The control cabinet of a lithography tool needs an isolated input/output circuit card. Through it the controller reads switches and sensors and works valves, relays and lamps. Faults in the field wiring must not reach the controller.

The card plugs into an IEEE 796 cage, whose sockets take 2 x 43 contacts at 3.96 mm and 2 x 30 at 2.54 mm. The second socket also brings an isolated 12 V field supply. Beside each card guide is a ledge, 7.5 mm below the card's top edge, that can be pushed against. Three existing 50-way ribbon cables arrive at the top edge. Their IEC 60603-13 plugs have two keys and a strain relief, and are 15 mm high. They must not shake loose.

On two cables, eight of the inputs differ between tool versions. Service staff must be able to change each group over without soldering. Each card needs a serial number that survives alcohol wipes.

The maker is a small electronics assembly shop. Its soldering line takes parts on one face only, and it has no budget for moulds.

| Target | Limit |
|---|---|
| Volume | 300 cards a year |
| Lines | 48 inputs; 24 outputs of at least 40 mA |
| Card outline | 304.8 x 171.45 x 1.6 mm (IEEE 796) |
| Height of parts | at most 10.16 mm over the component face; slots 15.24 mm apart |
| Isolation, field to logic | 400 V |
| Card removal | by thumbs, at most 50 N each; at least 6 mm out |
| Plug removal | lifted at least 2 mm without pulling the cable |
| Cage air | 0 to 55 °C |
| Parts and labour | under 400 euros a card |

# The design

**What the slot leaves me**

The cage fixes the outline and both tabs, so my freedom is in height and in how the top edge is shared. From the component face to the next card there are 15.24 - 1.6 = 13.64 mm, of which parts may use 10.16.

The sockets grip 2 x 43 + 2 x 30 = 146 contacts. At an assumed 1 N of friction each, the card needs 146 N to come out, or 73 N a side. That is more than a thumb's 50 N, so removal needs leverage.

**Three cables, two levers, one edge**

| Choice | Taken | Rejected, and why |
|---|---|---|
| Cable entry | right-angle latch headers, 8.9 mm high | upright headers: the plug alone is 15 mm high, more than the whole gap to the next card |
| Changeable inputs | small plug-in boards on low strips | all inputs fixed on the card: two card versions to build and stock. Plug-in boards on common 8.5 mm sockets: 8.5 + 2.54 + 1.6 + 1.2 = 13.8 mm high |
| Removal | bought nylon levers | plain handles: 73 N a hand. Own moulded levers: a 6,000 euro mould over 600 levers adds 10 euros each in the first year |

The headers are 82.4 mm long and stand 88.9 mm apart, so the row takes 2 x 88.9 + 82.4 = 260.2 mm. The ejectors fit at the two corners. Each channel has 16 inputs and 8 outputs. Optocouplers alone cross a copper-free barrier, at least 1.5 mm wide, between the field and logic sides.

On the main board each input's contact is in series with its optocoupler's LED. A contact across the LED would darken it when closed, and so would a dead field supply: an open guard switch could then pass for a shut one and someone could be hurt. In series, the LED lights only when the supply is live and the contact closed, so a dead supply reads as open.

**Getting the card out**

Each ejector turns on a pin 6.35 mm from both the top edge and the side. The floor of its slot is also 6.35 mm from the pin. It therefore rests on the top edge when the lever is folded and on the card's side after 90 degrees, and the board itself stops both ends of the swing. The board's corner must be cut back by 6.35 mm: left square, it would be 8.98 mm from the pin and jam the slot.

At full swing the heel reaches 9 mm below the pin. The cage's ledge is 7.5 - 6.35 = 1.15 mm below it, so the pin rises 7.85 mm. The 2.4 mm pin has 0.2 mm of play a side in its 2.8 mm hole, which leaves 7.65 mm for the card.

The heel first touches about 10.2 mm out from the pin, and the thumb pushes about 20 mm out: 73 x 10.2 / 20 = 37 N. If someone pushes with 50 N at full swing, where the heel's arm is 6.9 mm, the heel gives 50 x 20 / 6.9 = 145 N. I take 150 N on each board hole.

The lever's underside rises at 39 degrees. The lever is 5 mm thick and overlaps the outer header's housing by 1.7 mm in depth, so it has to pass above the housing's end. It does so with 0.6 mm to spare.

**Holding and freeing the plugs**

The header has two key slots, 4.2 mm wide and 22.86 mm apart, so the plug enters one way only. A latch at each end hooks over the strain relief, 15 mm above the cavity's floor. Spreading the latch by 30 degrees swings its foot up under the plug and lifts it by 2.8 mm.

The price is room between headers. Facing latch pivots are 14.3 mm apart, and an open latch reaches 8.85 mm beyond its pivot. Two open ones would need 17.7 mm, so only one of each facing pair opens fully at a time. An open latch does clear a shut neighbour, which takes 3 mm.

**Input boards within 10.16 mm**

Each board hangs its parts downward over the main board, with its solder side up. The stack is 4.6 mm of socket, 2.54 mm of strip bar, 1.6 mm of board and 1.2 mm of trimmed lead: 9.94 mm. Parts have 7.14 mm between the boards. The left board stands on three strips with 33 pin places, the middle one on four with 40.

A board pushed on one column aside could seat with its long strip's pins beside their socket. I therefore clip pin 4 of each 8-way strip and pin 8 of each 16-way strip, and plug those sockets. A shifted pin then meets a plug.

**Pieces, and who makes them**

At 300 cards a year, only flat pieces are made to our drawing. Everything moulded comes from catalogues.

| Piece | Material | Process | What it asks |
|---|---|---|---|
| Main board | FR4, 1.6 mm | drilled, plated, etched, masked, gilt at the fingers, routed, bevelled | round inside corners, parts on one face |
| Two input boards | FR4, 1.6 mm | drilled, plated, etched, masked and routed, in panels | plain rectangles |
| Label | PET film | laser-cut | round corners |
| Three headers | PBT-GF30, brass contacts, steel latch pins | bought | 1.0 mm holes |
| Socket and pin strips | PBT-GF30, brass pins, bronze socket contacts | bought | 2.54 mm grid |
| Two ejectors | PA66 | bought | cut board corners |
| Ejector pins | spring steel, 3/32 x 3/16 inch | bought | tight in the lever, free in the board |
| 13 bead capacitors, 1 film capacitor | epoxy, copper leads | bought | 0.8 mm holes |

Chips, resistor networks, fuses and switches are bought too, all with through-hole leads. They aren't in the model yet, nor is the copper with its barrier. Two copper layers are enough, and all parts go in from one face for a single soldering pass. These choices, with the catalogue mouldings, serve the cost aim.

A square 0.64 mm pin measures 0.91 mm across its corners, so its hole is 1.0 mm. The tabs have a 30 degree bevel, 0.76 mm long on each face, which spreads the socket springs.

**Order of assembly**

1. Insert the capacitors, chips, headers and socket strips. Mask the fingers, solder, trim and wash.
2. Slide the ejectors down over the corners and press in their pins.
3. Build the input boards with their pin strips, trim the leads to 1.2 mm and clip the key pins.
4. Plug the input boards in and stick the label on the solder side.
5. Test every line. With the field supply off, the main board's inputs must read as open.

**Check against the brief**

| Target | Verdict |
|---|---|
| 300 a year | met: no piece needs a mould of ours |
| 48 inputs, 24 outputs of 40 mA | lines met, 3 x (16 + 8). Outputs are planned for 50 mA, 24 x 0.05 = 1.2 A; to be tested |
| Outline | met by the board: 304.8 x 171.45 x 1.6 mm. The ejectors' heels overhang each side by 9 - 6.35 = 2.65 mm, above the ledges |
| Parts under 10.16 mm | **missed** by four electrolytic capacitors, 11 to 11.5 mm high. Headers (8.9) meet it. Input boards (9.94) are shown to do so at nominal size only: the usual 10% on board thickness takes 0.16 of the 0.22 mm to spare, so the lead trim must be worked out with all tolerances |
| 400 V isolation | to be tested across the 1.5 mm barrier |
| Removal, 50 N and 6 mm | travel met, 7.65 mm; force estimated at 37 N, to be tested |
| Plug lift 2 mm | met: 2.8 mm |
| Plugs don't shake loose | to be tested: the hooks hold the strain relief, and the bought latches have detents |
| Change-over without soldering | met: the input boards unplug by hand |
| Serial number | to be tested with alcohol |
| 0 to 55 °C | to be tested. The logic's 3 W, the field side's 0.5 A x 12 V and the output drivers' 1.2 A x about 1 V make 10 W; over 0.1 m² of board faces at 10 W/m²K that is a 10 K rise, so I fit no heat sinks |
| 400 euros | not costed: parts and labour must be priced before release |

The tall capacitors leave 13.64 - 11.5 - 1.2 = 0.9 mm to a neighbour's trimmed leads. They fit, but the limit stands, so before release I must fit lower ones, at most 10.16 mm over the component face. Such cans may be wider and need more room on the board, so their capacitance, their diameter and their places among the chips have still to be worked out. The model shows no electrolytic capacitors, neither the tall ones nor lower ones.

Other weak spots:
- The keys stop an input board shifted by one pin, but not one pushed onto the other place's 8-way strip. Only the letters A and B, etched in the copper of the input boards and beside their places, warn of that. This stays open: the two places need different keying, so that neither takes the other's board.
- Every input reads 0 for a closed contact and 1 for an open one. Software must allow for this.
- For the 16 inputs on the input boards, it isn't shown that a dead field supply reads as open. Their circuit must be settled first; until then no guard switch may be wired to them.
- The card doesn't suit a slot where the second socket's field-supply contacts carry bus address lines.

design.py (build123d, millimetres) builds the pieces and their assembly, and ends with product, the parts list, where each made piece names the folder of its shop programs. Its other words: bodies: what moves as one, the first standing still; joins: how the copies of a body hold; joints: a tree, each at 0 in the pose drawn; holds_by: the pair that keeps a setting, or hand, or load; flexible: thin and springy; stops: copies that meet at the end of a range; order: each copy with the way it comes from, and how far; show: about six seconds of the product at work; stands: false if it is held, hung or bolted down; mounted: what a wall, door or bench holds; part_of: the larger machine; yearly: how many are made in a year; spec: the ratings, loads, sizes and flows of such a product.

FILE: design.py
"""Isolated 72-line parallel I/O card, standing on its tabs with the solder side to the front."""
from math import cos, radians, sin, tan

from build123d import *


# Main board: IEEE 796 outline
GRID = 2.54
CARD_W, CARD_H, BOARD_T = 304.8, 171.45, 1.6
CORNER = 6.35  # chamfer of the top corners, and the ejector pivots' distance from both edges
PIVOT_X, PIVOT_Y, PIVOT_HOLE = CARD_W / 2 - CORNER, CARD_H - CORNER, 2.8
TAB_H, TAB_CHAMFER, TAB_ROOT_R = 7.62, 0.5, 1
BEVEL_ANGLE, BEVEL_L = 30, 0.76
TABS = {"P1": (-55.97, 171.88, 43, 3.9624), "P2": (97.03, 78.23, 30, GRID)}  # IEEE 796 tabs: centre, width, fingers a face, pitch
PIN, PIN_HOLE, PIN_TAIL = 0.64, 1.0, 2.8  # square contact pins
CHANNEL_COLS = (0, 38, 76)  # the three like circuit blocks, in grid columns from the left of the solder side

# Latch headers: IEC 60603-13, 50-way; y counts from the mouth
HEADER_COLS, HEADER_ROW, HEADER_WAYS = (25, 60, 95), 63, 25
HEADER_L, HEADER_H, HEADER_BACK = 82.4, 8.9, -13.2
CAVITY_L, CAVITY_H, CAVITY_FLOOR = 68.6, 6.5, -7.6
CONTACT_TIP, CONTACT_POINT = -1.5, 0.2
FLUTE_W, FLUTE_H, MARK_R, RECESS = 1.2, 4.2, 1.5, 0.2  # flutes in the cavity's floor, and the triangle over pin 1
KEY_X, KEY_W = 4.5 * GRID, 4.2  # for a plug with two keys, 3.8 wide
WELL_L, WELL_W, WELL_Y = 63.5, 3.5, -10.25
NOTCH_X, NOTCH_W, NOTCH_DEEP = 35.5, 4.2, 3.8
EAR_X, EAR_SLOPE, EAR_H, EAR_R, EAR_OUTER_R = 32.5, 1.2, 2.8, 0.8, 2.4
WINDOW_W, WINDOW_H, WINDOW_Y = 2.4, 1.4, 1.3
LATCH_X, LATCH_Y, LATCH_PIN_D, LATCH_PIN_BORE, LATCH_SWING = 37.3, -2.7, 1.5, 0.9, 30
LATCH_T, LATCH_HEAD_T, LATCH_STEP, LATCH_PLAY = 5.2, 4, 6.6, 0.1
LATCH_R, LATCH_FACE, LATCH_TIP, LATCH_TIP_R, HOOK_X = 3, -1.8, 17, 0.7, -4.6
PLUG_H, BARB = 15, 0.2  # room for a plug with its strain relief
HOOK_Y = CAVITY_FLOOR + PLUG_H - LATCH_Y
FOOT_X, FOOT_TOP, FOOT_SOLE = -4.3, CAVITY_FLOOR - LATCH_Y, -5.6  # the foot that lifts the plug
LATCH_OUTLINE = [(LATCH_R, 0), (LATCH_R, LATCH_STEP), (2.6, 13.2), (-0.6, LATCH_TIP), (LATCH_FACE, LATCH_TIP), (LATCH_FACE, 12),
                 (HOOK_X, 10.9), (HOOK_X, HOOK_Y - BARB), (-3.6, HOOK_Y), (LATCH_FACE, HOOK_Y),
                 (LATCH_FACE, FOOT_TOP), (FOOT_X, FOOT_TOP), (-4, FOOT_SOLE), (0, FOOT_SOLE)]

# Ejectors: x counts inward from the pivot
EJECTOR_T, EJECTOR_SLOT, EJECTOR_SWING = 5, 1.8, 90
HUB_R, LEVER_ANGLE, TIP_X = 3.3, 39, 24.5  # the lever's straight underside rises from the hub
HEEL_X, HEEL_Y, BACK_X, BACK_Y = -9, 5.4, 5, 9.8
TIP_R, HEEL_R, HEEL_ROOT_R, BACK_R = 1, 1.5, 1.2, 15
UNDERSIDE = [(x, x * tan(radians(LEVER_ANGLE)) - HUB_R / cos(radians(LEVER_ANGLE))) for x in (-HUB_R, TIP_X)]
EJECTOR_OUTLINE = [(UNDERSIDE[0], HUB_R), (UNDERSIDE[1], TIP_R), ((BACK_X, BACK_Y), BACK_R), ((HEEL_X, BACK_Y), HEEL_R),
                   ((HEEL_X, HEEL_Y), HEEL_R), ((-HUB_R, HEEL_Y), HEEL_ROOT_R)]  # corners and their radii
SPRING_PIN_D, SPRING_PIN_L, SPRING_PIN_WALL, SPRING_PIN_SLOT = 2.4, 4.76, 0.5, 0.3  # ASME B18.8.2, 3/32 x 3/16

# Dipped capacitors: grid points of their middles; the leads lie one above the other
LOGIC_BEADS = [(15, 21), (45, 21), (82, 21), (116, 22.5), *[(col, 9) for col in (46.5, 66.5, 75.5, 96.5, 106.5, 116.5)]]
FIELD_BEADS = [(40.5, 44), (78.5, 44), (116, 44.5)]
BEADS = LOGIC_BEADS + FIELD_BEADS
BEAD_D, BEAD_NECK_D, BEAD_H, BEAD_SPAN = 2.8, 1.8, 4.4, 2  # spans in grid rows
FILM_CELL, FILM_L, FILM_W, FILM_H, FILM_R, FILM_SPAN = (87.5, 56), 7.5, 4.5, 5.5, 1.8, 3
LEAD_D, LEAD_HOLE, LEAD_SHOULDER, LEAD_BEND, LEAD_TOP, STAND_OFF = 0.5, 0.8, 1.8, 0.4, 3, 1.3

# Piggyback input modules: edges in grid columns and rows
MODULE_ROWS = (26.5, 61)
MODULE_COLS = {"Left": (17.3, 31.4), "Middle": (55.3, 72.6)}
STRIPS = {  # pins: column and row of pin 1, and whether the strip runs down or to the left from there
    "Left": {8: (28.5, 60, False), 9: (29, 53.5, False), 16: (28, 42.5, True)},
    "Middle": {8: (63.5, 60, False), 9: (67, 53.5, False), 16: (66, 42.5, True), 7: (70, 51.5, True)}}
KEYS = {8: 4, 16: 8}  # in these strips one doubled pin is clipped and its socket plugged, so that a module meets all its sockets in its own place only
SOCKET_H, SOCKET_W, SOCKET_TAIL = 4.6, 2.4, 2  # with all leads of a module trimmed to PIN_TAIL, the stack is under the 10.16 of IEEE 796
SOCKET_GAP, SOCKET_DEEP, PIN_OUT = 0.62, 4, 3.5  # the contacts that grip the pins
MODULE_TOP = 2 * BOARD_T + SOCKET_H + GRID

LABEL_W, LABEL_H, LABEL_T, LABEL_R, LABEL_X, LABEL_Z = 25, 13, 0.1, 1.5, 113, 146


def spot(col, row):
    """A grid point as x and z of the product."""
    return col * GRID - CARD_W / 2, row * GRID


def strip_cells(count, col, row, down):
    return [(col, row - k) if down else (col - k, row) for k in range(count)]


def mating_pins(count):
    """Places along a strip of the pins that enter its socket."""
    return [((pin - (count + 1) / 2) * GRID, 0) for pin in range(1, count + 1) if pin != KEYS.get(count)]


def module_cells(name):
    return [cell for count, strip in STRIPS[name].items() for cell in strip_cells(count, *strip)]


def header_cells(col):
    """Grid points of a header's tails, in the order of its pins."""
    return [(col + HEADER_WAYS // 2 - k, HEADER_ROW - j) for k in range(HEADER_WAYS) for j in (1, 0)]


def lead_cells(cell, span):
    return [(cell[0], cell[1] + side * span / 2) for side in (1, -1)]


def make_main_board():
    """Component side up. The holes of the small parts are drilled from the layout."""
    with BuildPart() as board:
        with BuildSketch() as outline:
            with Locations((0, (CARD_H + TAB_H) / 2)):
                Rectangle(CARD_W, CARD_H - TAB_H)
            chamfer(outline.vertices().group_by(Axis.Y)[-1], CORNER)
            for centre, width, *_ in TABS.values():
                with Locations((centre, TAB_H / 2)):
                    Rectangle(width, TAB_H)
            fillet(outline.vertices().group_by(Axis.Y)[1].sort_by(Axis.X)[1:-1], TAB_ROOT_R)
            chamfer(outline.vertices().group_by(Axis.Y)[0], TAB_CHAMFER)
        extrude(amount=BOARD_T)
        with BuildSketch(Plane.YZ):  # lead-in of the tabs
            for face, inward in (0, 1), (BOARD_T, -1):
                Polygon((0, face), (BEVEL_L, face), (0, face + inward * BEVEL_L * tan(radians(BEVEL_ANGLE))), align=None)
        extrude(amount=CARD_W / 2, both=True, mode=Mode.SUBTRACT)
        with Locations((-PIVOT_X, PIVOT_Y), (PIVOT_X, PIVOT_Y)):
            Hole(PIVOT_HOLE / 2)
        cells = sum([*map(header_cells, HEADER_COLS), *map(module_cells, STRIPS)], [])
        with Locations(*[(-x, y) for x, y in (spot(*cell) for cell in cells)]):
            Hole(PIN_HOLE / 2)
        cells = sum([lead_cells(cell, BEAD_SPAN) for cell in BEADS], lead_cells(FILM_CELL, FILM_SPAN))
        with Locations(*[(-x, y) for x, y in (spot(*cell) for cell in cells)]):
            Hole(LEAD_HOLE / 2)
    return board.part


def module_board(name):
    (left, bottom), (right, top) = map(spot, MODULE_COLS[name], MODULE_ROWS)
    with BuildPart() as board:
        with Locations((left, bottom)):
            Box(right - left, top - bottom, BOARD_T, align=Align.MIN)
        with Locations(*[spot(*cell) for cell in module_cells(name)]):
            Hole(PIN_HOLE / 2)
    return board.part


def make_left_module():
    return module_board("Left")


def make_middle_module():
    return module_board("Middle")


def make_socket_strip(count):
    with BuildPart() as strip:
        with BuildSketch():
            Rectangle(count * GRID, SOCKET_W)
        extrude(amount=SOCKET_H)
        with Locations((0, 0, -SOCKET_TAIL / 2)), GridLocations(GRID, 0, count, 1):
            Box(PIN, PIN, SOCKET_TAIL)  # tinned bronze tails, as trimmed and in one with the strip
        with Locations((0, 0, SOCKET_H)), Locations(*mating_pins(count)):
            Box(SOCKET_GAP, SOCKET_GAP, 2 * SOCKET_DEEP, mode=Mode.SUBTRACT)  # spring contacts
    return strip.part


def make_strip_bar(count):
    with BuildPart() as bar:
        with BuildSketch():
            Rectangle(count * GRID, SOCKET_W)
            with GridLocations(GRID, 0, count, 1):
                Rectangle(PIN, PIN, mode=Mode.SUBTRACT)
        extrude(amount=GRID)
    return bar.part


def make_strip_pins(count):
    with BuildPart() as pins:
        with BuildSketch(), GridLocations(GRID, 0, count, 1):
            Rectangle(PIN, PIN)
        extrude(amount=GRID + PIN_TAIL)
        with BuildSketch(), Locations(*mating_pins(count)):
            Rectangle(PIN, PIN)
        extrude(amount=-PIN_OUT)
    return pins.part


def make_header_contacts():
    with BuildPart() as contacts:
        for row in (0, 1):
            back = (HEADER_ROW - row) * GRID - CARD_H - PIN / 2
            top = (HEADER_H - GRID + PIN) / 2 + row * GRID
            with GridLocations(GRID, 0, HEADER_WAYS, 1), Locations((0, back, top)):
                Box(PIN, CONTACT_TIP - back, PIN, align=(Align.CENTER, Align.MIN, Align.MAX))
                Box(PIN, PIN, top + PIN_TAIL, align=(Align.CENTER, Align.MIN, Align.MAX))
        chamfer(contacts.edges().group_by(Axis.Y)[-1], CONTACT_POINT)
    return contacts.part


def make_header_housing():
    swing, end = radians(LATCH_SWING), HEADER_L / 2
    wall_x = LATCH_X + LATCH_R + LATCH_PLAY
    wall_top = LATCH_Y + ((LATCH_R + LATCH_PLAY) * cos(swing) - LATCH_R) / sin(swing)  # stops the open latch
    seat = LATCH_Y + FOOT_SOLE  # stops the shut latch
    with BuildPart() as housing:
        with BuildSketch() as plan:
            Polygon((0, HEADER_BACK), (end, HEADER_BACK), (end, EAR_H), (EAR_X + EAR_SLOPE, EAR_H), (EAR_X, 0), (0, 0), align=None)
            fillet(plan.vertices().group_by(Axis.Y)[-1].sort_by(Axis.X)[0], EAR_R)
            fillet(plan.vertices().group_by(Axis.Y)[-1].sort_by(Axis.X)[-1], EAR_OUTER_R)
            with Locations((LATCH_X, WINDOW_Y)):
                Rectangle(WINDOW_W, WINDOW_H, mode=Mode.SUBTRACT)
            with Locations((LATCH_X, LATCH_Y)):
                Circle(LATCH_PIN_D / 2, mode=Mode.SUBTRACT)
            with Locations((NOTCH_X, HEADER_BACK)):
                Rectangle(NOTCH_W, 2 * NOTCH_DEEP, mode=Mode.SUBTRACT)
        extrude(amount=HEADER_H)
        with BuildSketch(Plane.XY.offset(HEADER_H / 2)):  # latch pocket
            Polygon((EAR_X, seat), (wall_x, seat), (wall_x, wall_top), (end, wall_top), (end, EAR_H), (EAR_X, EAR_H), align=None)
        extrude(amount=LATCH_T / 2 + LATCH_PLAY, both=True, mode=Mode.SUBTRACT)
        with Locations((0, 0, HEADER_H / 2)):  # plug cavity
            Box(CAVITY_L, -2 * CAVITY_FLOOR, CAVITY_H, mode=Mode.SUBTRACT)
        with BuildSketch(Plane.XY.offset(HEADER_H)):  # key slot, and the well over the tails
            with Locations((KEY_X, CAVITY_FLOOR / 2)):
                Rectangle(KEY_W, -CAVITY_FLOOR)
            with Locations((0, WELL_Y)):
                Rectangle(WELL_L, WELL_W)
        extrude(amount=-(HEADER_H + CAVITY_H) / 2, mode=Mode.SUBTRACT)
        mirror(about=Plane.YZ)
        with Locations((0, CAVITY_FLOOR, HEADER_H / 2)), GridLocations(GRID, 0, HEADER_WAYS, 1):
            Box(FLUTE_W, 2 * RECESS, FLUTE_H, mode=Mode.SUBTRACT)
        with BuildSketch(Plane.XY.offset(HEADER_H)), Locations((-(HEADER_WAYS // 2) * GRID, -MARK_R / 3)):
            RegularPolygon(MARK_R, 3, rotation=-90)
        extrude(amount=-RECESS, mode=Mode.SUBTRACT)
        add(make_header_contacts(), mode=Mode.SUBTRACT)
    return housing.part


def make_header_latch():
    with BuildPart() as latch:
        with BuildSketch() as profile:
            Polygon(*LATCH_OUTLINE, align=None)
            fillet(profile.vertices().group_by(Axis.Y)[-1], LATCH_TIP_R)
            with Locations((0, 0)):
                Circle(LATCH_R)
            with Locations((LATCH_FACE, 0)):
                Rectangle(LATCH_R, 2 * LATCH_R, align=(Align.MAX, Align.CENTER), mode=Mode.SUBTRACT)
        extrude(amount=LATCH_T / 2, both=True)
        split(bisect_by=Plane.XZ.offset(-LATCH_STEP))
        extrude(profile.sketch, amount=LATCH_HEAD_T / 2, both=True)
        Hole((LATCH_PIN_D + LATCH_PLAY) / 2)
    return latch.part


def make_latch_pin():
    with BuildPart() as pin:
        Cylinder(LATCH_PIN_D / 2, HEADER_H - 2 * LATCH_PLAY)
        Hole(LATCH_PIN_BORE / 2)
    return pin.part


def make_ejector():
    with BuildPart() as ejector:
        with BuildSketch() as profile:
            Polygon(*[corner for corner, _ in EJECTOR_OUTLINE], align=None)
            for corner, radius in EJECTOR_OUTLINE:
                fillet(profile.vertices().sort_by_distance((*corner, 0))[0], radius)
        extrude(amount=EJECTOR_T / 2, both=True)
        with Locations((0, CORNER)):  # the slot's floor rests on the board's top edge, and at full swing on its side
            Box(2 * TIP_X, 2 * CORNER, EJECTOR_SLOT, align=(Align.CENTER, Align.MAX, Align.CENTER), mode=Mode.SUBTRACT)
        Hole(SPRING_PIN_D / 2)
    return ejector.part


def make_ejector_pin():
    with BuildPart() as pin:
        Cylinder(SPRING_PIN_D / 2, SPRING_PIN_L)
        chamfer(pin.edges().filter_by(GeomType.CIRCLE), SPRING_PIN_WALL / 2)
        Hole(SPRING_PIN_D / 2 - SPRING_PIN_WALL)
        with Locations((0, -SPRING_PIN_D / 2)):
            Box(SPRING_PIN_SLOT, SPRING_PIN_D, SPRING_PIN_L, mode=Mode.SUBTRACT)
    return pin.part


def make_leads(span):
    """Two wires, which spread from a capacitor's body to their holes; their shoulders seat on the board."""
    y = span * GRID / 2
    with BuildPart() as leads:
        with BuildLine(Plane.YZ):
            FilletPolyline((y, -PIN_TAIL), (y, LEAD_D / 2), (y - LEAD_SHOULDER, LEAD_D / 2), (LEAD_D, LEAD_TOP), radius=LEAD_BEND)
        with BuildSketch(Plane.XY.offset(-PIN_TAIL)), Locations((0, y)):
            Circle(LEAD_D / 2)
        sweep()
        mirror(about=Plane.XZ)
    return leads.part


def make_bead_capacitor():
    middle = BEAD_H - BEAD_D / 2
    with BuildPart() as bead:
        with BuildSketch(Plane.XZ):
            with BuildLine():
                crown = CenterArc((0, middle), BEAD_D / 2, 90, -90)
                neck = TangentArc(crown @ 1, (BEAD_NECK_D / 2, STAND_OFF), tangent=crown % 1)
                Polyline(neck @ 1, (0, STAND_OFF), crown @ 0)
            make_face()
        revolve(axis=Axis.Z)
        add(make_leads(BEAD_SPAN), mode=Mode.SUBTRACT)
    return bead.part


def make_film_capacitor():
    with BuildPart() as capacitor:
        with BuildSketch(Plane.XY.offset(STAND_OFF)):
            Rectangle(FILM_W, FILM_L)
        extrude(amount=FILM_H - STAND_OFF)
        fillet(capacitor.edges(), FILM_R)
        add(make_leads(FILM_SPAN), mode=Mode.SUBTRACT)
    return capacitor.part


def make_label():
    with BuildPart() as label:
        with BuildSketch():
            RectangleRounded(LABEL_W, LABEL_H, LABEL_R)
        extrude(amount=LABEL_T)
    return label.part


def upright(x, y, z, hand=1):
    """Stands a piece up: its y goes up, its x to the right (hand 1) or to the left (hand -1)."""
    return Location(Plane((x, y, z), x_dir=(hand, 0, 0), z_dir=(0, -hand, 0)))


def strip_places(count, height=0):
    for col, row, down in (strips[count] for strips in STRIPS.values() if count in strips):
        x, z = spot(col, row)
        yield upright(x, BOARD_T + height, z, -1) * Rot(0, 0, -90 * down) * Pos((count - 1) * GRID / 2, 0)


def on_board(cell):
    x, z = spot(*cell)
    return upright(x, BOARD_T, z, -1)


HEADER_XS = [spot(col, 0)[0] for col in HEADER_COLS]
HEADERS = [upright(x, BOARD_T, CARD_H, -1) for x in HEADER_XS]
LATCHES = [(x + hand * LATCH_X, BOARD_T + HEADER_H / 2, CARD_H + LATCH_Y, hand) for x in HEADER_XS for hand in (-1, 1)]
EJECTORS = [(-hand * PIVOT_X, BOARD_T / 2, PIVOT_Y, hand) for hand in (1, -1)]

if __name__ == "__main__":
    housing, contacts, latch, latch_pin = make_header_housing(), make_header_contacts(), make_header_latch(), make_latch_pin()
    ejector, ejector_pin = make_ejector(), make_ejector_pin()
    bead, film = make_bead_capacitor(), make_film_capacitor()
    bead_leads, film_leads = make_leads(BEAD_SPAN), make_leads(FILM_SPAN)
    assembly = Compound(children=[
        upright(0, 0, 0, -1) * make_main_board(),  # Main board-1
        upright(0, MODULE_TOP, 0) * make_left_module(),  # Left module-1
        upright(0, MODULE_TOP, 0) * make_middle_module(),  # Middle module-1
        upright(LABEL_X, 0, LABEL_Z) * make_label(),  # Label-1
        *[upright(*place) * ejector for place in EJECTORS],  # Ejector
        *[upright(*place) * ejector_pin for place in EJECTORS],  # Ejector pin
        *[place * housing for place in HEADERS],  # Header housing
        *[place * contacts for place in HEADERS],  # Header contacts
        *[upright(*place) * latch for place in LATCHES],  # Header latch
        *[upright(*place) * latch_pin for place in LATCHES],  # Latch pin
        *[place * make_socket_strip(7) for place in strip_places(7)],  # Socket strip 1x7
        *[place * make_socket_strip(8) for place in strip_places(8)],  # Socket strip 1x8
        *[place * make_socket_strip(9) for place in strip_places(9)],  # Socket strip 1x9
        *[place * make_socket_strip(16) for place in strip_places(16)],  # Socket strip 1x16
        *[place * make_strip_bar(7) for place in strip_places(7, SOCKET_H)],  # Strip bar 1x7
        *[place * make_strip_bar(8) for place in strip_places(8, SOCKET_H)],  # Strip bar 1x8
        *[place * make_strip_bar(9) for place in strip_places(9, SOCKET_H)],  # Strip bar 1x9
        *[place * make_strip_bar(16) for place in strip_places(16, SOCKET_H)],  # Strip bar 1x16
        *[place * make_strip_pins(7) for place in strip_places(7, SOCKET_H)],  # Strip pins 1x7
        *[place * make_strip_pins(8) for place in strip_places(8, SOCKET_H)],  # Strip pins 1x8
        *[place * make_strip_pins(9) for place in strip_places(9, SOCKET_H)],  # Strip pins 1x9
        *[place * make_strip_pins(16) for place in strip_places(16, SOCKET_H)],  # Strip pins 1x16
        *[on_board(cell) * bead for cell in BEADS],  # Bead capacitor
        *[on_board(cell) * bead_leads for cell in BEADS],  # Bead leads
        on_board(FILM_CELL) * film,  # Film capacitor-1
        on_board(FILM_CELL) * film_leads,  # Film leads-1
    ])

HEADER = "right-angle latch header IEC 60603-13, 2x25, 2.54 pitch, 1 A, two key slots 22.86 apart, detented latches for a two-key plug with strain relief"
STRIP_KINDS = {n: f"1x{n}, 2.54 pitch" + (f", keyed at pin {KEYS[n]}" if n in KEYS else "") for n in STRIPS["Middle"]}
STRIP_COPIES = {"Left": ["1x8-1", "1x9-1", "1x16-1"], "Middle": ["1x7-1", "1x8-2", "1x9-2", "1x16-2"]}
BEAD, FILM = "dipped ceramic bead capacitor 100 nF 50 V, 5.08 pitch", "dipped film capacitor 100 nF 63 V, 7.62 pitch"
CAPACITORS = [*[("Bead", n + 1) for n in range(len(BEADS))], ("Film", 1)]
ALL_LATCHES, BOTH = range(1, 7), (1, 2)

product = {
    "name": "Isolated 72-line I/O circuit card",
    "yearly": 300,
    "part_of": "card cage of a lithography system",
    "stands": False,
    "mounted": ["Main board-1"],  # it slides in the cage's guides, and the backplane's sockets grip its tabs
    "pieces": {
        "Main board": {"folder": "main_board", "material": "FR4", "finish": "#1f9a5f plastic"},
        "Left module": {"folder": "left_module", "material": "FR4", "finish": "#1f9a5f plastic"},
        "Middle module": {"folder": "middle_module", "material": "FR4", "finish": "#1f9a5f plastic"},
        "Label": {"folder": "label", "material": "PET", "finish": "white plastic"},
        "Ejector": {"bought": "nylon 66 card ejector for 1.6 boards, 31 long", "material": "PA66", "finish": "white plastic", "grams": 1.1},
        "Ejector pin": {"bought": "slotted spring pin 3/32 x 3/16 inch", "material": "spring steel", "finish": "oiled spring steel", "grams": 0.1, "flexible": True},
        "Header housing": {"bought": HEADER, "material": "PBT-GF30", "finish": "black plastic", "grams": 6.5},
        "Header contacts": {"bought": HEADER, "material": "brass", "finish": "gold", "grams": 3.2},
        "Header latch": {"bought": HEADER, "material": "PBT-GF30", "finish": "black plastic", "grams": 0.8},
        "Latch pin": {"bought": HEADER, "material": "steel", "finish": "steel", "grams": 0.08},
        "Bead capacitor": {"bought": BEAD, "material": "epoxy", "finish": "#2f8fd0 plastic", "grams": 0.1},
        "Bead leads": {"bought": BEAD, "material": "copper", "finish": "tin", "grams": 0.02},
        "Film capacitor": {"bought": FILM, "material": "epoxy", "finish": "#7a4a34 plastic", "grams": 0.2},
        "Film leads": {"bought": FILM, "material": "copper", "finish": "tin", "grams": 0.02},
        **{f"Socket strip 1x{n}": {"bought": f"pin socket {kind}, {SOCKET_H} high", "material": "PBT-GF30", "finish": "black plastic"} for n, kind in STRIP_KINDS.items()},
        **{f"Strip bar 1x{n}": {"bought": f"pin header {kind}, short pins", "material": "PBT-GF30", "finish": "black plastic"} for n, kind in STRIP_KINDS.items()},
        **{f"Strip pins 1x{n}": {"bought": f"pin header {kind}, short pins", "material": "brass", "finish": "tin"} for n, kind in STRIP_KINDS.items()},
    },
    "bodies": {
        "card": ["Main board-1"],
        **{f"ejector {n}": [f"Ejector-{n}", f"Ejector pin-{n}"] for n in BOTH},
        **{f"latch {n}": [f"Header latch-{n}"] for n in ALL_LATCHES},
    },
    "joins": [
        ["Label-1", "Main board-1", "glue"],  # self-adhesive film
        *[[f"Ejector pin-{n}", f"Ejector-{n}", "press"] for n in BOTH],  # drawn as fitted; it springs out to 2.6 when free
        *[[f"Header contacts-{n}", "Main board-1", "solder"] for n in (1, 2, 3)],
        *[[f"{kind} leads-{n}", "Main board-1", "solder"] for kind, n in CAPACITORS],
        *[join for name, copies in STRIP_COPIES.items() for copy in copies for join in (
            [f"Socket strip {copy}", "Main board-1", "solder"],
            [f"Strip pins {copy}", f"{name} module-1", "solder"],
            [f"Strip pins {copy}", f"Socket strip {copy}", "press"])],  # spring contacts grip the pins, and the modules unplug by hand
    ],
    "joints": [
        *[{"name": f"ejector {n}", "type": "hinge", "on": "card", "moves": f"ejector {n}", "at": at, "axis": [0, -hand, 0],
           "range": [0, EJECTOR_SWING], "holds_by": "hand"} for n, (*at, hand) in enumerate(EJECTORS, 1)],
        # An undrawn pip holds each latch shut, and of two neighbours only one opens fully at a time
        *[{"name": f"latch {n}", "type": "hinge", "on": "card", "moves": f"latch {n}", "at": at, "axis": [0, hand, 0],
           "range": [0, LATCH_SWING], "holds_by": [f"Header latch-{n}", f"Header housing-{(n + 1) // 2}"]} for n, (*at, hand) in enumerate(LATCHES, 1)],
    ],
    "stops": [
        *[{"joint": f"ejector {n}", "at": at, "between": [f"Ejector-{n}", "Main board-1"]} for n in BOTH for at in (0, EJECTOR_SWING)],
        *[{"joint": f"latch {n}", "at": at, "between": [f"Header latch-{n}", f"Header housing-{(n + 1) // 2}"]} for n in ALL_LATCHES for at in (0, LATCH_SWING)],
    ],
    "order": [
        {"put": ["Main board-1"]},
        *[{"put": [f"{kind} capacitor-{n}", f"{kind} leads-{n}"], "from": [0, 1, 0], "travel": 10} for kind, n in CAPACITORS],
        *[{"put": [f"Header housing-{n}", f"Header contacts-{n}", *[f"{piece}-{k}" for piece in ("Header latch", "Latch pin") for k in (2 * n - 1, 2 * n)]],
           "from": [0, 1, 0], "travel": 15} for n in (1, 2, 3)],
        {"put": [f"Socket strip {copy}" for copies in STRIP_COPIES.values() for copy in copies], "from": [0, 1, 0], "travel": 15},
        {"put": ["Ejector-1", "Ejector-2"], "from": [0, 0, 1], "travel": 30},
        {"put": ["Ejector pin-1", "Ejector pin-2"], "from": [0, -1, 0], "travel": 10},
        *[step for name, copies in STRIP_COPIES.items() for step in (
            {"group": name, "steps": [{"put": [f"{name} module-1"]},
                                      *[{"put": [f"Strip bar {copy}", f"Strip pins {copy}"], "from": [0, -1, 0], "travel": 12} for copy in copies]]},
            {"put": [f"@{name}"], "from": [0, 1, 0], "travel": 20})],
        {"put": ["Label-1"], "from": [0, -1, 0], "travel": 10},
    ],
    "spec": {
        "volts": 5, "watts": 3, "range_c": [0, 55], "celsius": [0, 55], "ambient": 55,  # the isolated field side takes 12 V, 1.7 A besides, 1.2 A of it for the loads outside
        "mates": [["Main board-1", "IEEE 796 P1 card edge 2x43", [-TABS["P1"][0], BOARD_T / 2, 0], [0, 0, -1]],
                  ["Main board-1", "IEEE 796 P2 card edge 2x30", [-TABS["P2"][0], BOARD_T / 2, 0], [0, 0, -1]],
                  *[[f"Header housing-{n}", "IDC 2x25 two-key plug", [x, BOARD_T + HEADER_H / 2, CARD_H], [0, 0, 1]] for n, x in enumerate(HEADER_XS, 1)]],
        "loads": [{"joint": f"ejector {n}", "newtons": 50} for n in BOTH],
    },
    "show": [
        *[{"move": {f"latch {n}": angle for n in latches}, "seconds": 0.8} for latches in ((3, 4), (1, 2, 5, 6)) for angle in (LATCH_SWING, 0)],
        {"move": {f"ejector {n}": EJECTOR_SWING for n in BOTH}, "seconds": 1.5},
        {"move": {f"ejector {n}": 0 for n in BOTH}, "seconds": 1.5},
    ],
}
